**Hand-over after the visit: switchboard builder, metering panels**

The customer builds 0.66 kV distribution boards and bills tenants from meters that can't take the bar current. He needs a window-type current transformer: the busbar passes through it, and two terminals feed the meter.

**Electrical**
- 600/5 A, 50 Hz, class 0.5 at 10 VA, power factor 0.8.
- 660 V system, 3 kV test for one minute. Creepage from bar to winding at least 10 mm, from bar to terminals at least 14 mm.
- Must survive a bar fault of 36 kA for one second without harming the meter.

**What it fits**
- Bars of 40 × 10 mm, flat or upright; 30 × 10 and 20 × 10 mm bars lying flat; or a 30 mm cable.
- Some boards have nothing behind a flat bar, so the bar must carry the transformer. The others have mounting plates with M4 holes, 44 mm across the bar by 60 mm along it. Both fixings come in the box, and none of their metal may touch the bar.
- Phases stand at 85 mm centres. Height at most 110 mm. Length along the bar at most 80 mm with fixings on.
- Meter wires: solid to 4 mm², or lugs 10 mm wide, under M5 screws tightened to 2 N m. They leave to the front or to either side.

**Use**
- Indoors, air to 40 °C, bar to 85 °C. Plastics must be flame retardant.
- Opening the case or the terminals must leave a trace. The utility seals with wire up to 1 mm, and its inspector wants to see the connections without breaking the seal.
- At most 550 g with fixings, since one fitter holds it up while he fixes it.

**Business**
- 50,000 a year.
- Factory cost at most 35 dollars, fixings included.

# The design

**What the brief fixes**

At 5 A, 10 VA is a burden of 0.4 ohm: 0.32 resistive and 0.24 reactive at power factor 0.8. With one primary turn, 600/5 A asks for 120 secondary turns. The mechanical loads are 2 N m on each terminal and the grip on the bar. The 85 mm phase centres press hardest on the layout.

**Getting a ring round a cross-shaped window**

1. **Closed ring, not a split one.** A split core would go on without undoing the bar. But two joints of 0.05 mm at 0.65 T take 0.46 T / µ0 × 0.1 mm = 37 ampere-turns, 6% of 600, in a class of 0.5%. The ring stays closed and the bar is threaded through.

2. **The window sets the bore.** Two crossing slots, 43 × 12.4 mm at the faces and about 42.7 × 12.1 at the seam, take the 40 × 10 bar either way. Arcs 32 mm across above, and steps 35.2 and 22.2 mm wide below, take the cable and the narrower bars. The slot corners lie on a 44.8 mm circle. With a 1.8 mm tunnel wall that becomes 48.4, so the wound ring has a 49 mm bore and the corners centre it.

3. **A long, thin core.** The core is 55 mm inside, 65.6 outside and 30 long: 5.3 × 30 = 159 mm². Half the length with twice the build would be 76.2 mm across, and 85.6 with winding, play and walls. That is too wide for 85 mm centres. This case is 75 wide and 40 long.

4. **Terminals on top.** On a side they would add some 20 mm to the 75, again too wide. On top they bring the height to 102 mm.

**Holding the error inside 0.5%**

5. **Grain-oriented steel, annealed.** The cost aim speaks against nickel-iron and nanocrystalline cores. The winding must drive 5 A × √(0.47² + 0.24²) = 2.64 V, including 0.15 ohm of its own. On 153 mm² of net iron that is 2.64 / (4.44 × 50 × 119.5 × 153 × 10⁻⁶) = 0.65 T. I estimate 2.3 ampere-turns of magnetising, 0.4% of 600, still to be tested. At full burden, saturation near 1.9 T comes at about three times rated current. A meter alone burdens it less, but even into a short the core saturates at 7.7 V, so at 7.7 / 0.15 = 51 A, about ten times. In a bigger fault the meter gets only short pulses, but with higher peaks; whether it stands these for one second must be asked of the buyer.

6. **Two strands instead of one wire.** A single wire can be corrected only by whole turns, 0.8% each. Two 0.9 mm strands in hand, one of them a turn short, average 119.5 turns: +0.42%, against the magnetising loss. Together they have 1.27 mm², so 3.9 A/mm². Their 239 passes through the ring need 215 mm of bore, and one layer has 167, so they lie two deep.

7. **Tape and foam, no resin.** Polyester tape, 0.4 mm under the winding and 0.2 over it, insulates the ring. Potting would fill about 60 cm³; at 1.5 g/cm³ that is 90 g on top of 480, over the limit. Instead a 1.5 mm foam ring at each end is squeezed to 0.95 mm.

**A case that opens only by breaking**

8. **Two PA6 V0 halves, parted across the window's axis.** Every pocket opens to the seam or to a face, so the tools need no slides, which serves the cost. The main walls are 1.5 to 2 mm.

9. **A long overlap in the tunnel.** A plain butt seam would leave only the 1.8 mm wall between bar and ring. A sleeve on the front half reaches 9.7 mm into the rear half, which makes about 11 mm of creepage.

10. **Rivets, not screws.** Screws can be undone without a trace. Four brass tubular rivets sit at the bottom of 7 mm bores, where only 2 × 2.5 mm of plastic is gripped, so 8 mm rivets do.

**Wire contacts that don't rely on plastic**

11. **All-metal clamping.** Screw head, spring washer, saddle, wire and brass post press on each other, so creep in the case can't loosen the wire. Three turns lift the saddle 2.4 mm; a 4 mm² wire is 2.26 mm thick.

12. **An oblong flange takes the torque.** It is 10.2 × 14 × 2.4 mm, with straight sides reaching 6.3 mm from the middle. The peak pressure is 2000 × 3 / (2 × 2.4 × 6.3²) = 31.5 MPa on the pocket.

13. **A clear PC cover with one sealed screw.** The connections stay visible. A wire through the screw's head and the cover's rear wall locks it. Six knock-outs, two in front and two in each end, let the wires out. For both to leave by one end, the far wire, about 4.4 mm thick with its insulation, must cross the 2.8 mm barrier under the cover's well. A well floor 6 mm above the deck, 1.5 mm thick, would leave it 1.7 mm; at 10 mm it has 5.7. It then has 6.8 mm between the near saddle and the cover's wall, and a 6.4 mm knock-out of its own. One opening for both wires would let a spanner in to the terminal screw.

**Two ways to hang it**

14. **Bar clamp.** A steel brace, 64 × 11.5 × 2.5 mm, lies in the window's top slot and carries an M4 screw outside each face. At 0.4 N m a screw gives 0.4 / (0.2 × 0.004) = 500 N. Bearing on the face edges, the brace sees 500 × 6 / 12 = 250 MPa. The slot tapers, so it first bears at the seam: bending it the 0.17 mm to the faces takes about 140 N, and 140 × 26 / 12 = 300 MPa. S355 holds both. Glass-filled caps keep the screws off the bar.

15. **Panel brackets.** Four moulded feet push into slots in the faces and put the M4 holes on 44 × 60 mm. An upright bar or a cable leaves no room for the clamp's caps, so those boards use the brackets.

**How each piece is made**

- Case halves, cover, caps, brackets: injection moulded. At 50,000 sets a year the tools pay.
- Core: strip coiled, end welded, edges broken, annealed, varnished.
- Tapes and winding: ring taping machine and toroidal winder; the winding is varnished.
- Terminals and cover screw: cold headed, then drilled and plated.
- Saddles and brace: progressive dies, then plated.
- Pads, labels, seal sticker: steel-rule dies.
- Bought: rivets, M3 nut, spring washers, M5 × 10 and M4 × 35 screws.

**From ring to sealed box**

1. Tape the core and wind it. Check the ratio, take the last turn off one strand, varnish and wrap.
2. Solder the leads into the terminals, away from the plastic.
3. Stick a pad in each half. Lower the ring into the rear half, with terminals and nut in their pockets.
4. Close with the front half and roll the rivets over.
5. Fit saddles, washers and terminal screws; test.
6. Fit cover, cover screw, labels and sticker.
7. Assemble the bar clamp and pack it with the brackets.

**Check against the brief**

- Class 0.5 at 10 VA: to be tested. The correction and the estimated loss nearly cancel.
- 3 kV and 36 kA: to be tested.
- Creepage: met, about 11 mm from bar to winding and over 25 mm from bar to terminals.
- Bars and cable: met. At the seam the 40 × 10 bar has 2.7 and 2.1 mm of room, and a 31 mm circle passes.
- Both fixings, clamp metal off the bar: met, with 3 mm of cap under each screw; the clamp serves flat bars only, and its lasting grip isn't shown yet.
- Phase centres: met, 75 mm wide. Height: met, 102 mm. Length with fixings: met, 72 mm over the brackets.
- Wires and lugs: met. The saddle leaves 2.6 mm beside the screw for a 2.26 mm wire, and 10.2 mm between its lips for a 10 mm lug. 2 N m: to be tested, with 31.5 MPa on the flange's pocket.
- Wire exits: met to the front, and to the sides with one wire each way. Both wires out of one end: to be tested before release, solid and with lugs; the far wire's 4.4 mm has 5.7 mm under the well and 6.8 mm past the near saddle.
- Visible connections, traces of opening, 1 mm sealing wire: met by the clear cover, the rivets and sticker, and 1.5 mm holes.
- Temperature: to be tested. I estimate the winding 45 K above the air.
- Flame retardance: met for the moulded plastics, all V0 grades; to be tested for tapes, films and foam.
- Mass: met, 480 g with fixings.
- Cost: not costed. Steel core, slide-free case halves and short rivets serve it.

Trade-offs, two of them still open:
- The core has to be annealed, which adds cost.
- Only friction holds the transformer on the bar, and the caps will creep slightly on a hot one. How much of the 500 N remains must be measured on a bar at 85 °C before release.
- Each terminal post stands 3.7 mm from the deck's edge under the cover's rim; at full burden they carry only 2 V, but the peaks of an open secondary have yet to be measured and set against this gap.
- The seals keep out no water, and the slots in the case's sides open into small pockets, which the rivet bosses wall off from the ring.

An open secondary gives dangerous voltage peaks, so it must be shorted before the meter is removed, and the sealed cover bars the way to its terminals. The label must therefore warn of this and call for a sealable shorting terminal block in the meter wires; its print isn't in the model yet. The buyer has still to say whether he will fit such a block.

design.py (build123d, millimetres) builds the pieces and their assembly, and ends with product, the parts list, where each made piece names the folder of its shop programs.

FILE: design.py
"""Window-type measuring current transformer, 600/5 A, 10 VA, 0.66 kV, case size 40."""
from math import atan, cos, degrees, radians, sin, tan

from build123d import *


# Case: heights count from its underside, widths hold at the seam
WIDTH, HEIGHT, DEPTH = 75, 82, 40
HALF = DEPTH / 2
WALL, DRAFT, PLAY, ROOT_R = 2, 1, 0.3, 0.5
RING_WALL, TUNNEL_WALL = 1.5, 1.8  # sides and faces, and the tunnel: they leave the wound ring its room
CORNER_R, EDGE_R = 2, 1
DECK_W, DECK_D, DECK_TOP = 60, 32, 86
BARRIER, BARRIER_H, BARRIER_RIM = 28, 2.8, 1.6
AXIS_Z = HEIGHT / 2
SLOT_L, SLOT_W, CABLE_D = 43, 12.4, 32  # CT window for bar 40x10, flat or upright
WINDOW_DRAFT = 0.5  # slight, so that bar and brace lie nearly flat
STEPS = [(35.2, 11.4), (22.2, 16.4)]  # seats of narrower bars: width, drop under the axis
RIVET_X, RIVET_ZS = 32.3, (9.8, 76.8)
RIVETS = [(side * RIVET_X, z) for z in RIVET_ZS for side in (-1, 1)]
BORE_D, BORE_FLOOR, BORE_DRAFT = 7, 2.5, 0.6  # a riveting punch of 6.5 reaches the floor
FOOT_PITCH, FOOT_W, FOOT_H = 44, 11.4, 3
SIDE_SLOT_W, SIDE_SLOT_D = 13, 7.5
LAP, TONGUE, LAP_PLAY = 3, 0.7, 0.1  # overlap of the rims
SIDE_LAP_ZS = (17, 74, 84.8)  # its foot, its turn round the rivet boss, its top in the deck
DECK_LAP_W, BOTTOM_LAP_L = 56, 24
TUNNEL_LAP, TUNNEL_LIP, TUNNEL_PLAY = 10, 0.8, 0.15  # 11 mm of creepage from the bar to the ring's room
RECESS = 0.3
LABEL_PANEL, LABEL_Z = (42, 12.2), 72.2
MARK, MARK_PITCH, MARK_Z = 5, 52, 68.6
POLE_PANEL, POLE_Z = (18, 9), 9.5

# Ring
CORE_ID, CORE_OD, CORE_H, CORE_R = 55, 65.6, 30, 0.3
CORE_TAPE, OUTER_TAPE = 0.4, 0.2
LAYER, BORE_BUILD = 1.95, 0.45  # two strands deep all round, and more where they crowd and bow in the bore
WINDING_GAP = 3  # on the rim, between the first turn and the last
TAPE_GAP = 0.2
TURNS, SECONDARY_A = 120, 5  # 600/5 A; 0.65 T in the core at 10 VA, power factor 0.8
STRANDS, WIRE_D = 2, 0.9  # one strand is a turn short: +0.42% against the magnetising loss
LEAD_ANGLE, LEAD_Y, LEAD_HOLE, LEAD_L = 8, 12, 4, 22
PAD_ID, PAD_OD, PAD_T = 53, 67, 1.5  # drawn free; the ring squeezes each pad by a third

# Terminals
TERMINAL_PITCH, TERMINAL_TOP, TERMINAL_D = 43, 88.2, 9.6
TERMINAL_L, TAIL_D, TAPPED_L = 14.5, 8, 10.4
FLANGE_W, FLANGE_L, FLANGE_D, FLANGE_T = 10.2, 14, 16.2, 2.4
EYE_D, EYE_Z = 2, -12.3  # the lead is hooked through the tail, below the thread
POCKET_PLAY, NUT_POCKET = 0.1, 5.65
SEAT_GRIP = 0.08  # the riveted halves squeeze post and tail
POCKET_H, CRUSH_D, CRUSH_PITCH, CRUSH = 2.7, 1, 8.4, 0.1  # ribs press each flange up against its pocket's roof
POCKET_Z = DECK_TOP - WALL - POCKET_H / 2
FLANGE_Z = DECK_TOP - WALL - POCKET_PLAY / 2 - FLANGE_T - TERMINAL_TOP
BREAK = 0.3
SADDLE_L, SADDLE_W, SADDLE_H = 8.6, 11.8, 2.8  # its lips take a solid wire to 4 mm2 beside the screw, or a lug 10 wide
SADDLE_T, SADDLE_R, SADDLE_HOLE, SADDLE_TURN = 0.8, 0.4, 5.3, -37
M3, M4, M5 = 3, 4, 5
PITCH = {M3: 0.5, M4: 0.7, M5: 0.8}
HEXAGON = {M3: (5.5, 2.4), M4: (7, 2.8), M5: (8, 3.5)}  # ISO 4032 nut, ISO 4017 heads: flats, height
POINT = 0.75  # chamfer of a screw's tip, in pitches
TERMINAL_SCREW_L = 10
CROSS_D, CROSS_W, CROSS_H = 5, 1, 2.5
WASHER_ID, WASHER_OD, WASHER_T = 5.3, 10, 0.5  # wave washer, pressed flat
RIVET_D, RIVET_WALL, RIVET_HEAD, RIVET_HOLE = 4, 0.5, 6, 4.2  # DIN 7340

# Cover: heights count from the deck
COVER_W, COVER_D, COVER_H, COVER_WALL, COVER_R = 59, 31.5, 16, 1.5, 1.5
COVER_DROP = COVER_D / 2 * tan(radians(DRAFT))  # its rim follows the deck's draft
WELL_W, WELL_FLOOR, WELL_RIM, WELL_SLOPE = 24, 10, 14, 15  # a wire crosses between the barrier and the well
BOSS_D, BOSS_HOLE = 6.4, 3.4
ARCH_W, ARCH_H, ARCH_R, ARCH_DRAFT = 10, 8.5, 4.5, 3
PASS_W, PASS_R, PASS_X = 6.4, 2, 9.7  # second knock-out in each end, for the far terminal's wire
KNOCKOUT_WEB = 0.3  # thick and wide; pliers tear it from the rim
KNOCKOUT_T = 1  # a whole skin that thin doesn't fill, so a panel stands proud on the web
SEAL_HOLE, SEAL_Z = 1.5, 12.2
HEAD_D, HEAD_H, HEAD_R, DRIVE_W, DRIVE_H = 6, 5.8, 1.5, 0.8, 1.2
COVER_SCREW_L = 16  # done up lightly, to 0.15 N m, and locked by the sealing wire

# Labels
FILM, FILM_R = 0.1, 0.5
LABEL = (41, 11.8)
STICKER, STICKER_Z = (25, 24.4), 43

# Mounting kit, supplied loose: a clamp for the bar, or four brackets for a panel
BRACE_L, BRACE_W, BRACE_T, BRACE_R, BRACE_PITCH = 64, 11.5, 2.5, 1.5, 52
CLAMP_SCREW_L, CAP_D = 35, 8  # 0.4 N m presses each cap on the bar with 500 N
CAP_H, CAP_FLOOR, CAP_BORE = 10, 3, 4.1  # the glass-filled floor bears 40 MPa on a hot bar
CAP_GRIP, CAP_RIB, CAP_RIBS = 3.7, 0.8, 3  # the screw cuts its thread in these ribs, so a cap twists on and off
CLAMP_FREE = CLAMP_SCREW_L - CAP_H + CAP_FLOOR  # thread between head and cap
CLAMP_STROKE = CLAMP_FREE - BRACE_T
FIXING_PITCH, FIXING_HOLE = 60, 4.5  # M4 panel screws on 44 x 60
BLADE_W, BLADE_T, BLADE_LAP, SOLE_L, SOLE_W, SCREW_SEAT = 11, 2.6, 3, 16, 16, 3.8
BLADE_RIB, BLADE_RIB_PITCH, BLADE_LEAD = 0.6, 6, 4.5  # crushed under the slot's roof by a push of 30 N
DRAW = 0.2  # the sole stands clear of the panel until its screw draws the case down
SOLE_T = WALL - DRAW
KIT_X, CLAMP_Y, BRACKET_Y, BRACKET_GRID = 4, 52, 46, (18, 30)

ON_BASE = (Align.CENTER, Align.MIN)
UPRIGHT = (Align.CENTER, Align.CENTER, Align.MIN)
HANGING = (Align.CENTER, Align.CENTER, Align.MAX)
FACE = Plane((0, 0, HALF), x_dir=(-1, 0, 0), z_dir=(0, 0, -1))  # a half's face, looking toward the seam


def window(grow=0):
    """Crossing bar slots, with cable arcs above and steps below."""
    with BuildSketch() as outline:
        with Locations((0, AXIS_Z)):
            Circle(CABLE_D / 2)
            Rectangle(CABLE_D, CABLE_D, align=ON_BASE, mode=Mode.INTERSECT)
            Rectangle(SLOT_L, SLOT_W)
            Rectangle(SLOT_W, SLOT_L)
            for width, drop in STEPS:
                Rectangle(width, drop, align=(Align.CENTER, Align.MAX))
        if grow:
            offset(amount=grow)
    return outline.sketch


def case_outside():
    """A case half before it is hollowed: seam on z = 0, face upward, height along y."""
    with BuildPart() as case:
        with BuildSketch():
            RectangleRounded(WIDTH, HEIGHT, CORNER_R, align=ON_BASE)
        extrude(amount=HALF, taper=DRAFT)
        fillet(case.edges().group_by(Axis.Z)[-1], EDGE_R)
        # terminal deck, and the barrier between the terminals
        for width, depth, top in (DECK_W, DECK_D, DECK_TOP), (BARRIER, BARRIER, DECK_TOP + BARRIER_H):
            with BuildSketch(), Locations((0, HEIGHT - WALL)):
                Rectangle(width, top - HEIGHT + WALL, align=ON_BASE)
            extrude(amount=depth / 2, taper=DRAFT)
        with BuildSketch(FACE):
            add(window())
        extrude(amount=HALF, taper=WINDOW_DRAFT, mode=Mode.SUBTRACT)
        # slots for the panel brackets
        with BuildSketch(FACE), Locations((0, WALL)), GridLocations(FOOT_PITCH, 0, 2, 1):
            Rectangle(FOOT_W, FOOT_H, align=ON_BASE)
        extrude(amount=HALF, taper=DRAFT / 2, mode=Mode.SUBTRACT)
        # rivet bores
        with BuildSketch(FACE), Locations(*RIVETS):
            Circle(BORE_D / 2)
        extrude(amount=HALF - BORE_FLOOR, taper=BORE_DRAFT, mode=Mode.SUBTRACT)
        with Locations(*RIVETS):
            Hole(RIVET_HOLE / 2)
        # sunken panels of the label and the polarity marks
        with BuildSketch(FACE):
            with Locations((0, LABEL_Z)):
                Rectangle(*LABEL_PANEL)
            with Locations((0, POLE_Z)):
                Rectangle(*POLE_PANEL)
            with Locations((0, MARK_Z)), GridLocations(MARK_PITCH, 0, 2, 1):
                Rectangle(MARK, MARK)
        extrude(amount=RECESS, mode=Mode.SUBTRACT)
    return case.part


def ring_room():
    """The hollow of a half, round the tunnel, rivet bosses and bracket slots"""
    with BuildPart() as room:
        with BuildSketch(), Locations((0, AXIS_Z)):
            RectangleRounded(WIDTH - 2 * RING_WALL, HEIGHT - 2 * WALL, EDGE_R)
        extrude(amount=HALF - RING_WALL, taper=DRAFT)
        fillet(room.edges().group_by(Axis.Z)[-1], ROOT_R)
        with BuildSketch(FACE):
            add(window(TUNNEL_WALL))
        extrude(amount=HALF, taper=WINDOW_DRAFT, mode=Mode.SUBTRACT)
        with BuildSketch(FACE), Locations(*RIVETS):
            Circle(BORE_D / 2 + WALL)
        extrude(amount=HALF, taper=BORE_DRAFT, mode=Mode.SUBTRACT)
        with BuildSketch(FACE), GridLocations(FOOT_PITCH, 0, 2, 1):
            RectangleRounded(FOOT_W + 2 * WALL, FOOT_H + 2 * WALL, EDGE_R, align=ON_BASE)
        extrude(amount=HALF, taper=DRAFT / 2, mode=Mode.SUBTRACT)
    return room.part


def case_half():
    """What both halves share."""
    with BuildPart() as half:
        add(case_outside())
        add(ring_room(), mode=Mode.SUBTRACT)
        # the barrier is an open tray
        with BuildSketch(), Locations((0, DECK_TOP)):
            Rectangle(BARRIER - 2 * BARRIER_RIM, 2 * BARRIER_H, align=ON_BASE)
        extrude(amount=BARRIER / 2 - BARRIER_RIM, taper=DRAFT, mode=Mode.SUBTRACT)
        # bracket slots in the sides
        with BuildSketch(), Locations((0, WALL)), GridLocations(WIDTH, 0, 2, 1):
            Rectangle(2 * SIDE_SLOT_D, FOOT_H, align=ON_BASE)
        extrude(amount=SIDE_SLOT_W / 2, taper=DRAFT / 2, mode=Mode.SUBTRACT)
        # coring of the deck
        inner, outer = NUT_POCKET / 2 + BARRIER_RIM, BARRIER / 2
        with BuildSketch(), Locations((0, POCKET_Z)):
            Rectangle(BOSS_HOLE + PLAY, POCKET_H)
            with GridLocations(TERMINAL_PITCH, 0, 2, 1):
                Rectangle(FLANGE_W + POCKET_PLAY, POCKET_H)  # the draft closes these pockets on the flanges' ends
            with Locations((0, -WALL / 2)), GridLocations(inner + outer, 0, 2, 1):
                Rectangle(outer - inner, POCKET_H + WALL)
        extrude(amount=DECK_D / 2 - WALL, taper=DRAFT / 2, mode=Mode.SUBTRACT)
        # crush ribs under the flanges
        with Locations((0, TERMINAL_TOP + FLANGE_Z + CRUSH - CRUSH_D / 2, FLANGE_L / 4)):
            with GridLocations(TERMINAL_PITCH, 0, 2, 1), GridLocations(CRUSH_PITCH, 0, 2, 1):
                Cylinder(CRUSH_D / 2, DECK_D / 2 - WALL - FLANGE_L / 4, align=UPRIGHT)
                Cone(CRUSH_D / 4, CRUSH_D / 2, CRUSH_D, align=HANGING)
        # seats of the cover nut, the terminals and the cover screw
        with BuildSketch(Plane.XZ.offset(-POCKET_Z)):
            RegularPolygon(NUT_POCKET / 2, 6, major_radius=False, rotation=30)
        extrude(amount=POCKET_H / 2, both=True, mode=Mode.SUBTRACT)
        for diameter, way in (TERMINAL_D, 1), (TAIL_D, -1):
            with BuildSketch(Plane.XZ.offset(-POCKET_Z)):
                Circle(BOSS_HOLE / 2)
                with GridLocations(TERMINAL_PITCH, 0, 2, 1):
                    Circle((diameter - SEAT_GRIP) / 2)
            extrude(amount=TERMINAL_L / 2, dir=(0, way, 0), mode=Mode.SUBTRACT)
    return half.part


def rim(grow, turn):
    """The hollow's outline on the seam, grown into the wall; it passes between each terminal and its rivet."""
    with BuildSketch() as outline:
        with Locations((0, WALL - grow)):
            Rectangle(WIDTH - 2 * (RING_WALL - grow), turn - WALL + grow, align=ON_BASE)
            Rectangle(DECK_LAP_W + 2 * grow, DECK_TOP, align=ON_BASE)
        with Locations(*RIVETS[2:]):
            Circle(BORE_D / 2 + WALL - HALF * tan(radians(BORE_DRAFT)) - grow, mode=Mode.SUBTRACT)
    return outline.sketch


def laps(inner, outer, ends=0):
    """Bands along the seam of sides, deck and bottom, measured from the hollow into the wall."""
    foot, turn, top = SIDE_LAP_ZS
    with BuildSketch() as bands:
        with Locations((0, foot - ends)):
            Rectangle(WIDTH, top - foot + 2 * ends, align=ON_BASE)
        Rectangle(BOTTOM_LAP_L + 2 * ends, foot, align=ON_BASE)
        add(rim(outer, turn + ends), mode=Mode.INTERSECT)
        add(rim(inner, turn + ends), mode=Mode.SUBTRACT)
    return bands.sketch


def tunnel_lap(inner, outer, end):
    """A sleeve round the tunnel from the seam to z = end, measured from the window into the wall; it thins toward its end."""
    slope = tan(radians(WINDOW_DRAFT))
    with BuildPart() as sleeve:
        with BuildSketch():
            add(window(outer - HALF * slope))
        extrude(amount=end, taper=WINDOW_DRAFT)
        with BuildSketch(Plane.XY.offset(end)):
            add(window(inner - (HALF - abs(end)) * slope))
        extrude(amount=-end, taper=WINDOW_DRAFT, mode=Mode.SUBTRACT)
    return sleeve.part


def make_front_half():
    with BuildPart() as half:
        add(case_half())
        # tongues
        extrude(laps(0, TONGUE), amount=LAP - PLAY, dir=(0, 0, -1))
        add(tunnel_lap(TUNNEL_LIP + TUNNEL_PLAY, TUNNEL_WALL, PLAY - TUNNEL_LAP))
    return half.part


def make_rear_half():
    with BuildPart() as half:
        add(case_half())
        # rebates
        extrude(laps(-PLAY, TONGUE + LAP_PLAY, PLAY), amount=LAP, dir=(0, 0, 1), mode=Mode.SUBTRACT)
        add(tunnel_lap(TUNNEL_LIP, TUNNEL_WALL + PLAY, TUNNEL_LAP), mode=Mode.SUBTRACT)
    return half.part


def toroid(over=0, bore_build=0):
    """The core with what is wound over it, as one solid."""
    with BuildPart() as solid:
        with BuildSketch(Plane.XZ), Locations((CORE_OD / 2 + over, 0)):
            RectangleRounded((CORE_OD - CORE_ID) / 2 + 2 * over + bore_build, CORE_H + 2 * over, CORE_R + over, align=(Align.MAX, Align.CENTER))
        revolve(axis=Axis.Z)
    return solid.part


def make_core():
    return toroid()


def ring_layer(under, over, gap=0):
    """The shell between two rings, with a gap at the top of its rim."""
    build = (CORE_OD - CORE_ID) / 2
    with BuildPart() as layer:
        add(over)
        add(under, mode=Mode.SUBTRACT)
        if gap:
            with Locations((0, CORE_OD / 2)):
                Box(gap, build, CORE_H - build, mode=Mode.SUBTRACT)
    return layer.part


def make_core_wrap():
    return ring_layer(toroid(), toroid(CORE_TAPE), TAPE_GAP)


def make_winding():
    return ring_layer(toroid(CORE_TAPE), toroid(CORE_TAPE + LAYER, BORE_BUILD), WINDING_GAP)


def make_outer_wrap():
    with BuildPart() as wrap:
        add(ring_layer(toroid(CORE_TAPE + LAYER, BORE_BUILD), toroid(CORE_TAPE + LAYER + OUTER_TAPE, BORE_BUILD)))
        # the tape parts round the two leads
        with Locations((0, 0, -LEAD_Y)), PolarLocations(CORE_OD / 2, 2, 90 - LEAD_ANGLE, 4 * LEAD_ANGLE):
            Cylinder(LEAD_HOLE / 2, 2 * LEAD_HOLE, rotation=(0, 90, 0), mode=Mode.SUBTRACT)
    return wrap.part


def flat_ring(bore, outside, thickness):
    with BuildPart() as ring:
        Cylinder(outside / 2, thickness, align=UPRIGHT)
        Hole(bore / 2)
    return ring.part


def make_pad():
    return flat_ring(PAD_ID, PAD_OD, PAD_T)


def make_terminal():
    """Tapped M5 post, top on z = 0; its oblong flange is gripped in the case."""
    with BuildPart() as terminal:
        Cylinder(TAIL_D / 2, TERMINAL_L, align=HANGING)
        Cylinder(TERMINAL_D / 2, -FLANGE_Z, align=HANGING)
        rims = terminal.edges().sort_by(Axis.Z)
        chamfer([rims[0], rims[-1]], BREAK)
        with BuildSketch(Plane.XY.offset(FLANGE_Z)):
            Circle(FLANGE_D / 2)
            Rectangle(FLANGE_W, FLANGE_L, mode=Mode.INTERSECT)
        extrude(amount=FLANGE_T)
        Hole((M5 - PITCH[M5]) / 2)
        Hole(M5 / 2, TAPPED_L)
        with Locations(Plane.XZ), Locations((0, EYE_Z)):
            Hole(EYE_D / 2)
    return terminal.part


def make_saddle():
    """Wire clamp with two lips turned down; it bears on z = 0."""
    with BuildPart() as saddle:
        with BuildSketch(Plane.YZ):
            with Locations((0, SADDLE_T - SADDLE_H)):
                RectangleRounded(SADDLE_W, 2 * SADDLE_H, SADDLE_R + SADDLE_T)
                RectangleRounded(SADDLE_W - 2 * SADDLE_T, 2 * (SADDLE_H - SADDLE_T), SADDLE_R, mode=Mode.SUBTRACT)
                Rectangle(SADDLE_W, SADDLE_H, align=ON_BASE, mode=Mode.INTERSECT)
        extrude(amount=SADDLE_L / 2, both=True)
        Hole(SADDLE_HOLE / 2)
    return saddle.part


def well_width(z):
    return WELL_W + 2 * (z - WELL_FLOOR) * tan(radians(WELL_SLOPE))


def well_section(bottom, grow=0):
    """The dip between the cover's hoods, from a height upward."""
    with BuildSketch() as section:
        low, high = well_width(bottom) / 2 + grow, well_width(COVER_H) / 2 + grow
        Polygon((-low, bottom), (low, bottom), (high, COVER_H), (-high, COVER_H), align=None)
    return section.sketch


def knockouts(inset, thickness):
    """Arches that rise from the rim, two in the front and two in each end; thickness counts outward from the web's inner face."""
    with BuildPart() as arches:
        for turn, span, x, count, width, radius in (
            (0, COVER_D, 0, 2, ARCH_W, ARCH_R),
            (90, COVER_W, 0, 1, ARCH_W, ARCH_R),
            (90, COVER_W, PASS_X, 1, PASS_W, PASS_R),
            (-90, COVER_W, 0, 1, ARCH_W, ARCH_R),
            (-90, COVER_W, PASS_X, 1, PASS_W, PASS_R),
        ):
            web = Plane(Rot(Z=turn) * Pos(0, KNOCKOUT_WEB - span / 2, -COVER_DROP) * Rot(X=90 - DRAFT))
            with BuildSketch(web) as arch:
                with Locations((x, -PLAY)), GridLocations(TERMINAL_PITCH, 0, count, 1):
                    Trapezoid(width - 2 * inset, ARCH_H + PLAY - inset, 90 - ARCH_DRAFT, align=ON_BASE)
                fillet(arch.vertices().group_by(Axis.Y)[-1], radius - inset)
            extrude(amount=thickness)
        split(bisect_by=Plane.XY.offset(-COVER_DROP))
    return arches.part


def cover_outside():
    """The cover before it is hollowed: two hoods, and the screw's well between them."""
    with BuildPart() as cover:
        with BuildSketch(Plane.XY.offset(-COVER_DROP)):
            RectangleRounded(COVER_W, COVER_D, COVER_R)
        extrude(amount=COVER_H + COVER_DROP, taper=DRAFT)
        with BuildSketch(Plane.XZ):
            add(well_section(WELL_RIM))
        extrude(amount=COVER_D, both=True, mode=Mode.SUBTRACT)
        fillet(cover.edges().group_by(Axis.Z)[-1], EDGE_R)
        for z in WELL_FLOOR, WELL_RIM:
            with BuildSketch(Plane.XY.offset(z)):
                Rectangle(well_width(z), COVER_D - 2 * COVER_WALL - 2 * (COVER_H - z) * tan(radians(DRAFT)))
        loft(ruled=True, mode=Mode.SUBTRACT)
        add(knockouts(KNOCKOUT_WEB, KNOCKOUT_T))
    return cover.part


def cover_room():
    with BuildPart() as room:
        with BuildSketch(Plane.XY.offset(-COVER_DROP)):
            RectangleRounded(COVER_W - 2 * COVER_WALL, COVER_D - 2 * COVER_WALL, COVER_R / 2)
        extrude(amount=COVER_H + COVER_DROP - COVER_WALL, taper=DRAFT)
        with BuildSketch(Plane.XZ):
            add(well_section(WELL_FLOOR - COVER_WALL, COVER_WALL))
        extrude(amount=COVER_D, both=True, mode=Mode.SUBTRACT)
        fillet(room.edges().group_by(Axis.Z)[-1], ROOT_R)
    return room.part


def make_cover():
    with BuildPart() as cover:
        add(cover_outside())
        add(cover_room(), mode=Mode.SUBTRACT)
        # the rim sits on the deck's two slopes
        with BuildSketch(Plane.YZ):
            Polygon((-COVER_D, -2 * COVER_DROP), (COVER_D, -2 * COVER_DROP), (0, 0), align=None)
        extrude(amount=COVER_W, both=True, mode=Mode.SUBTRACT)
        # behind each knock-out the wall is thinned to its web
        add(knockouts(0, -COVER_WALL), mode=Mode.SUBTRACT)
        # the screw's boss stands on the deck
        with BuildSketch(Plane.XY.offset(WELL_FLOOR).reverse()):
            Circle(BOSS_D / 2)
        extrude(amount=WELL_FLOOR, taper=DRAFT)
        Hole(BOSS_HOLE / 2)
        # eye for the sealing wire in the rear wall
        with BuildSketch(Plane.XZ), Locations((0, SEAL_Z)):
            Circle(SEAL_HOLE / 2)
        extrude(amount=-COVER_D, mode=Mode.SUBTRACT)
    return cover.part


def make_cover_screw():
    """Slotted M3 screw, its tall head drilled for the sealing wire."""
    with BuildPart() as screw:
        Cylinder(HEAD_D / 2, HEAD_H, align=UPRIGHT)
        fillet(screw.edges().sort_by(Axis.Z)[-1], HEAD_R)
        Cylinder(M3 / 2, COVER_SCREW_L, align=HANGING)
        with Locations((0, 0, HEAD_H)):
            Box(HEAD_D, DRIVE_W, DRIVE_H, align=HANGING, mode=Mode.SUBTRACT)
        with Locations(Plane.XZ), Locations((0, SEAL_Z - WELL_FLOOR)):
            Hole(SEAL_HOLE / 2)
    return screw.part


def hexagon(size):
    """A nut's or screw head's chamfered hexagon, standing on z = 0."""
    flats, height = HEXAGON[size]
    corner = flats / 2 / cos(radians(30))
    with BuildPart() as head:
        Cylinder(corner, height, align=UPRIGHT)
        chamfer(head.edges().filter_by(GeomType.CIRCLE), flats / 12)
        with BuildSketch():
            RegularPolygon(corner, 6)
        extrude(amount=height, mode=Mode.INTERSECT)
    return head.part


def hexagon_screw(size, length):
    with BuildPart() as screw:
        Cylinder(size / 2, length, align=HANGING)
        chamfer(screw.edges().sort_by(Axis.Z)[0], POINT * PITCH[size])
        add(hexagon(size))
    return screw.part


def make_terminal_screw():
    """Hexagon screw M5 with a cross recess."""
    with BuildPart() as screw:
        add(hexagon_screw(M5, TERMINAL_SCREW_L))
        for plane in Plane.XZ, Plane.YZ:
            with BuildSketch(plane), Locations((0, HEXAGON[M5][1])):
                Trapezoid(CROSS_D, CROSS_H, 60, rotation=180, align=ON_BASE)
            extrude(amount=CROSS_W / 2, both=True, mode=Mode.SUBTRACT)
    return screw.part


def make_clamp_screw():
    return hexagon_screw(M4, CLAMP_SCREW_L)


def make_spring_washer():
    return flat_ring(WASHER_ID, WASHER_OD, WASHER_T)


def make_cover_nut():
    with BuildPart() as nut:
        add(hexagon(M3))
        Hole(M3 / 2)
    return nut.part


def make_rivet():
    """Tubular rivet as rolled over, its middle on the seam."""
    with BuildPart() as rivet:
        with Locations((0, 0, BORE_FLOOR)):
            Cylinder(RIVET_HEAD / 2, RIVET_WALL + BREAK, align=UPRIGHT)
        Cylinder(RIVET_D / 2, BORE_FLOOR, align=UPRIGHT)
        Hole(RIVET_D / 2 - RIVET_WALL)
        fillet(rivet.edges().group_by(Axis.Z)[-1], RIVET_WALL)
        mirror(about=Plane.XY)
    return rivet.part


def film(size):
    with BuildPart() as sheet:
        with BuildSketch():
            RectangleRounded(*size, FILM_R)
        extrude(amount=FILM)
    return sheet.part


def make_label():
    return film(LABEL)


def make_seal_sticker():
    return film(STICKER)


def make_brace():
    """Strip that lies in the window's top slot, tapped M4 outside each face of the case."""
    with BuildPart() as brace:
        with BuildSketch():
            RectangleRounded(BRACE_L, BRACE_W, BRACE_R)
        extrude(amount=BRACE_T)
        with GridLocations(BRACE_PITCH, 0, 2, 1):
            Hole(M4 / 2)
    return brace.part


def make_clamp_cap():
    """Insulating tip of a clamp screw; mouth on z = 0."""
    with BuildPart() as cap:
        with BuildSketch():
            Circle(CAP_D / 2)
        extrude(amount=CAP_H, taper=DRAFT)
        fillet(cap.edges().sort_by(Axis.Z)[-1], EDGE_R)
        Cylinder(CAP_BORE / 2, CAP_H - CAP_FLOOR, align=UPRIGHT, mode=Mode.SUBTRACT)
        # the floor is coned to the screw's point, so that the whole tip bears
        chamfer(cap.edges(Select.LAST).sort_by(Axis.Z)[-1], POINT * PITCH[M4] + (CAP_BORE - M4) / 2)
        chamfer(cap.edges().group_by(Axis.Z)[0].sort_by(SortBy.RADIUS)[0], BREAK)
        with Locations((0, 0, 2 * BREAK)), PolarLocations((CAP_GRIP + CAP_RIB) / 2, CAP_RIBS):
            Cylinder(CAP_RIB / 2, CAP_H - CAP_FLOOR, align=UPRIGHT)
    return cap.part


def make_panel_bracket():
    """Cranked foot; its sole butts against the case on x = 0"""
    level = Plane.XY.offset(SOLE_T)
    with BuildPart() as bracket:
        with BuildSketch(level.reverse()), Locations((SOLE_L / 2, 0)):
            RectangleRounded(SOLE_L, SOLE_W, EDGE_R)
        extrude(amount=SOLE_T, taper=DRAFT)
        # the blade that enters the slot laps onto the sole
        with BuildSketch(level), Locations((-SIDE_SLOT_D, 0)):
            RectangleRounded(SIDE_SLOT_D + BLADE_LAP, BLADE_W, EDGE_R, align=(Align.MIN, Align.CENTER))
        extrude(amount=BLADE_T, taper=DRAFT)
        chamfer(bracket.edges().group_by(Axis.Z)[-1], BREAK)
        # two ridges with a lead-in keep it in the slot
        ridge = FOOT_H + CRUSH - BLADE_T
        for side in -1, 1:
            for x, height in (EDGE_R / 2 - SIDE_SLOT_D, CRUSH), (BLADE_LEAD - SIDE_SLOT_D, ridge), (0, ridge):
                with BuildSketch(Plane.YZ.offset(x)), Locations((side * BLADE_RIB_PITCH / 2, SOLE_T + BLADE_T)):
                    Polygon((-BLADE_RIB / 2, 0), (BLADE_RIB / 2, 0), (0, height), align=None)
            loft(ruled=True)
        # the sole thickens up to the screw's seat
        with BuildSketch(level), Locations((SOLE_L / 2, 0)):
            RectangleRounded(SOLE_L, SOLE_W, EDGE_R)
        extrude(amount=SCREW_SEAT - SOLE_T, taper=DRAFT)
        with Locations(((FIXING_PITCH - DEPTH) / 2, 0)):
            Hole(FIXING_HOLE / 2)
    return bracket.part


if __name__ == "__main__":
    front, rear = Rot(X=90), Rot(Z=180) * Rot(X=90)
    ring = Pos(Z=AXIS_Z) * front
    terminal_xs = (-TERMINAL_PITCH / 2, TERMINAL_PITCH / 2)
    posts = [Pos(x, 0, TERMINAL_TOP) for x in terminal_xs]
    lean = degrees(atan((BRACE_W - HEXAGON[M4][0]) / 2 / (CLAMP_STROKE + HEXAGON[M4][1])))
    clamp = Pos(KIT_X, CLAMP_Y, BRACE_W / 2 + BRACE_T * sin(radians(lean))) * Rot(X=90 + lean)
    spindles = [clamp * Pos(X=side * BRACE_PITCH / 2) for side in (-1, 1)]
    pad, rivet, label, bracket = make_pad(), make_rivet(), make_label(), make_panel_bracket()
    terminal, saddle, washer, screw = make_terminal(), make_saddle(), make_spring_washer(), make_terminal_screw()
    clamp_screw, cap = make_clamp_screw(), make_clamp_cap()

    assembly = Compound(children=[
        rear * make_rear_half(),  # Rear half-1
        front * make_front_half(),  # Front half-1
        ring * make_core(),  # Core-1
        ring * make_core_wrap(),  # Core wrap-1
        ring * make_winding(),  # Winding-1
        ring * make_outer_wrap(),  # Outer wrap-1
        *[half * Pos(0, AXIS_Z, HALF - RING_WALL - PAD_T) * pad for half in (rear, front)],  # Pad
        *[front * Pos(at) * rivet for at in RIVETS],  # Rivet
        *[post * terminal for post in posts],  # Terminal
        *[post * Rot(Z=SADDLE_TURN) * saddle for post in posts],  # Saddle
        *[post * Pos(Z=SADDLE_T) * washer for post in posts],  # Spring washer
        *[post * Pos(Z=SADDLE_T + WASHER_T) * screw for post in posts],  # Terminal screw
        Pos(Z=DECK_TOP - WALL - HEXAGON[M3][1]) * Rot(Z=30) * make_cover_nut(),  # Cover nut-1
        Pos(Z=DECK_TOP) * make_cover(),  # Cover-1
        Pos(Z=DECK_TOP + WELL_FLOOR) * Rot(Z=90) * make_cover_screw(),  # Cover screw-1
        *[half * Pos(0, LABEL_Z, HALF - RECESS) * label for half in (rear, front)],  # Label
        Pos(-WIDTH / 2, 0, STICKER_Z) * Rot(Z=-90) * front * make_seal_sticker(),  # Seal sticker-1
        clamp * make_brace(),  # Brace-1
        *[spindle * Pos(Z=CLAMP_FREE) * clamp_screw for spindle in spindles],  # Clamp screw
        *[spindle * Rot(X=180) * cap for spindle in spindles],  # Clamp cap
        *[Pos(KIT_X, BRACKET_Y) * at * Rot(Z=90) * bracket for at in GridLocations(*BRACKET_GRID, 2, 2)],  # Panel bracket
    ])

    OPEN, LIFT = 3 * 360, COVER_SCREW_L
    UNSCREW = LIFT / PITCH[M3] * 360
    RUN_IN = -CLAMP_STROKE / PITCH[M4] * 360
    gap = OPEN / 360 * PITCH[M5]
    up, ahead, behind = [0, 0, 1], [0, -1, 0], [0, 1, 0]
    spindle_axis = Plane(clamp).z_dir

    def copies(name, count):
        return [f"{name}-{n + 1}" for n in range(count)]

    def lead(net, n, side):
        """One end of the winding in its PTFE sleeve, passed through its terminal's eye, bent over and soldered"""
        radius, angle = CORE_OD / 2 + CORE_TAPE + LAYER, radians(LEAD_ANGLE)
        start = [side * radius * sin(angle), LEAD_Y, AXIS_Z + radius * cos(angle)]
        tail = [side * TERMINAL_PITCH / 2, TAIL_D / 2, TERMINAL_TOP + EYE_Z]
        return {"name": f"Lead {net}", "after": f"Terminal-{n}",
                "ends": {"coil": {"on": "Winding-1", "by": "lead", "at": start, "out": [side, 0, 0.7]},
                         "post": {"on": f"Terminal-{n}", "by": "solder", "at": tail, "out": behind}},
                "runs": [["coil", LEAD_L, "post"]],
                "wires": [[net, "coil.1", "post.1", "1.27 mm2 white PTFE", SECONDARY_A]]}

    product = {
        "name": "Window-type current transformer 600/5 A",
        "yearly": 50000,
        "pieces": {
            "Rear half": {"folder": "rear_half", "material": "PA6 V0", "finish": "#deded8 plastic"},
            "Front half": {"folder": "front_half", "material": "PA6 V0", "finish": "#deded8 plastic"},
            "Core": {"folder": "core", "material": "grain-oriented electrical steel", "finish": "steel"},
            "Core wrap": {"folder": "core_wrap", "material": "insulation winding", "finish": "white plastic"},
            "Winding": {"folder": "winding", "material": "copper winding", "finish": "copper"},
            "Outer wrap": {"folder": "outer_wrap", "material": "insulation winding", "finish": "#e6d27a plastic"},
            # closed-cell EPDM foam
            "Pad": {"folder": "pad", "material": "foam", "finish": "black foam"},
            "Rivet": {"bought": "tubular rivet DIN 7340 B 4 x 0.5 x 8", "material": "brass C260", "finish": "brass", "set": True},
            "Terminal": {"folder": "terminal", "material": "brass C260", "finish": "tin"},
            "Saddle": {"folder": "saddle", "material": "steel DC01", "finish": "nickel"},
            "Spring washer": {"bought": "DIN137 M5", "finish": "nickel"},
            "Terminal screw": {"bought": f"ISO4017 M5x{TERMINAL_SCREW_L}", "finish": "nickel"},
            "Cover nut": {"bought": "ISO4032 M3"},
            "Cover": {"folder": "cover", "material": "PC V0", "finish": "clear"},
            "Cover screw": {"folder": "cover_screw", "material": "cold-heading steel C10C", "finish": "nickel"},
            "Label": {"folder": "label", "material": "polyester film", "finish": "#ffffff plastic"},
            "Seal sticker": {"folder": "seal_sticker", "material": "polyester film", "finish": "#f4f4f0 plastic"},
            "Brace": {"folder": "brace", "material": "structural steel S355", "finish": "zinc steel"},
            "Clamp screw": {"bought": f"ISO4017 M4x{CLAMP_SCREW_L}", "finish": "yellow zinc steel"},
            "Clamp cap": {"folder": "clamp_cap", "material": "PA6-GF30 V0", "finish": "#e6d5c3 plastic"},
            "Panel bracket": {"folder": "panel_bracket", "material": "PA6 V0", "finish": "#deded8 plastic"},
        },
        "bodies": {
            "case": ["Rear half-1", "Front half-1"],
            "cover": ["Cover-1"],
            "cover screw": ["Cover screw-1"],
            **{f"screw {n}": [f"Terminal screw-{n}"] for n in (1, 2)},
            **{f"saddle {n}": [f"Saddle-{n}", f"Spring washer-{n}"] for n in (1, 2)},
            **{f"clamp {n}": [f"Clamp screw-{n}", f"Clamp cap-{n}"] for n in (1, 2)},
        },
        "joins": [
            *[[name, half, "stake"] for name in copies("Rivet", 4) for half in ("Rear half-1", "Front half-1")],
            *[[name, half, "press"] for name in copies("Terminal", 2) for half in ("Rear half-1", "Front half-1")],
            # tapes and wire hold by their own tension, varnish and a stuck-down end
            ["Core wrap-1", "Core-1", "glue"], ["Winding-1", "Core wrap-1", "glue"], ["Outer wrap-1", "Winding-1", "glue"],
            # labels and sticker are self-adhesive, the pads on both sides
            ["Pad-1", "Rear half-1", "glue"], ["Pad-2", "Front half-1", "glue"],
            *[[name, "Outer wrap-1", "glue"] for name in copies("Pad", 2)],
            ["Label-1", "Rear half-1", "glue"], ["Label-2", "Front half-1", "glue"],
            ["Seal sticker-1", "Rear half-1", "glue"], ["Seal sticker-1", "Front half-1", "glue"],
            *[[f"Clamp cap-{n}", f"Clamp screw-{n}", "press"] for n in (1, 2)],
        ],
        "joints": [
            # its screw holds the cover shut; the hand holds it once it is lifted
            {"name": "cover", "type": "slide", "on": "case", "moves": "cover", "at": [0, 0, DECK_TOP], "axis": up,
             "range": [0, LIFT], "comes_out": True, "holds_by": "hand", "after": {"cover screw": UNSCREW}},
            # it leaves its nut after 8 turns and is lifted the rest of the way with the cover
            {"name": "cover screw", "type": "screw", "on": "case", "moves": "cover screw", "at": [0, 0, DECK_TOP],
             "axis": up, "pitch": PITCH[M3], "range": [0, UNSCREW], "comes_out": True},
            *[{"name": f"screw {n}", "type": "screw", "on": "case", "moves": f"screw {n}", "at": [x, 0, TERMINAL_TOP],
               "axis": up, "pitch": PITCH[M5], "range": [0, (TERMINAL_SCREW_L - SADDLE_T - WASHER_T) / PITCH[M5] * 360], "comes_out": True,
               "after": {"cover screw": UNSCREW, "cover": LIFT}} for n, x in enumerate(terminal_xs, 1)],
            # a freed saddle also turns toward its wire, and comes off with its screw
            *[{"name": f"saddle {n}", "type": "slide", "on": "case", "moves": f"saddle {n}", "at": [x, 0, TERMINAL_TOP],
               "axis": up, "range": [0, gap],
               "after": {"cover screw": UNSCREW, "cover": LIFT, f"screw {n}": OPEN}} for n, x in enumerate(terminal_xs, 1)],
            *[{"name": f"clamp {n}", "type": "screw", "on": "case", "moves": f"clamp {n}", "at": list(spindle.position),
               "axis": list(spindle_axis), "pitch": PITCH[M4], "range": [RUN_IN, 0]} for n, spindle in enumerate(spindles, 1)],
        ],
        "stops": [
            *[{"joint": f"saddle {n}", "at": 0, "between": [f"Saddle-{n}", f"Terminal-{n}"]} for n in (1, 2)],
            *[{"joint": f"saddle {n}", "at": gap, "between": [f"Spring washer-{n}", f"Terminal screw-{n}"]} for n in (1, 2)],
            *[{"joint": f"clamp {n}", "at": 0, "between": [f"Clamp cap-{n}", "Brace-1"]} for n in (1, 2)],
            *[{"joint": f"clamp {n}", "at": RUN_IN, "between": [f"Clamp screw-{n}", "Brace-1"]} for n in (1, 2)],
        ],
        "harnesses": [lead("S2", 1, -1), lead("S1", 2, 1)],
        "order": [
            {"put": ["Rear half-1"]},
            {"put": ["Pad-1"], "from": ahead, "travel": 30},
            {"group": "ring", "steps": [
                {"put": ["Core-1"]},
                {"put": ["Core wrap-1"], "in_place": "wound"},
                {"put": ["Winding-1"], "in_place": "wound"},
                {"put": ["Outer wrap-1"], "in_place": "wound"},
                # the terminals are soldered to the leads away from the plastic, and go in with the ring
                {"put": copies("Terminal", 2), "from": up, "travel": 20}]},
            {"put": ["@ring"], "from": ahead, "travel": 45},
            {"put": ["Cover nut-1"], "from": ahead, "travel": 30},
            {"group": "front", "steps": [{"put": ["Front half-1"]}, {"put": ["Pad-2"], "from": behind, "travel": 30}]},
            {"put": ["@front"], "from": ahead, "travel": 30},
            {"put": copies("Rivet", 4), "from": behind, "travel": 30},
            {"put": copies("Saddle", 2), "from": up, "travel": 15},
            {"put": copies("Spring washer", 2), "from": up, "travel": 15},
            {"put": copies("Terminal screw", 2), "from": up, "travel": 15},
            {"put": ["Cover-1"], "from": up, "travel": 20},
            {"put": ["Cover screw-1"], "from": up, "travel": 25},
            {"put": ["Label-1"], "from": behind, "travel": 10},
            {"put": ["Label-2"], "from": ahead, "travel": 10},
            {"put": ["Seal sticker-1"], "from": [-1, 0, 0], "travel": 10},
            {"group": "bar clamp", "steps": [
                {"put": ["Brace-1"]},
                {"put": copies("Clamp screw", 2), "from": list(spindle_axis), "travel": 30},
                {"put": copies("Clamp cap", 2), "from": list(-spindle_axis), "travel": 10}]},
            {"put": ["@bar clamp"], "from": up, "travel": 100},
            {"put": copies("Panel bracket", 4), "from": up, "travel": 100},
        ],
        "beside": ["Brace-1", *copies("Clamp screw", 2), *copies("Clamp cap", 2), *copies("Panel bracket", 4)],
        "show": [
            {"move": {"cover screw": UNSCREW}, "seconds": 1},
            {"move": {"cover": LIFT}, "seconds": 0.8},
            {"move": {"screw 1": OPEN, "screw 2": OPEN}, "seconds": 1},
            {"move": {"saddle 1": gap, "saddle 2": gap}, "seconds": 0.5},
            {"move": {"saddle 1": 0, "saddle 2": 0}, "seconds": 0.4},
            {"move": {"screw 1": 0, "screw 2": 0}, "seconds": 0.8},
            {"move": {"cover": 0}, "seconds": 0.7},
            {"move": {"cover screw": 0}, "seconds": 0.8},
        ],
        "spec": {
            "mates": [["Front half-1", "CT window 40"], ["Rear half-1", "CT window 40"], ["Terminal-1", "M5"], ["Terminal-2", "M5"]],
            "swap": {"pull": ahead, "grip": "Front half-1", "release": "clamp screws", "live": False, "tools": True},
            "volts": 660, "amps": TURNS * SECONDARY_A, "hz": 50, "ka": 36, "watts_lost": 3.8, "cooling": "AN",
            "size": [WIDTH, None, DECK_TOP + COVER_H], "grams": 480,  # with the kit
            "loads": [{"joint": "screw 1", "newton_metres": 2}],
        },
    }
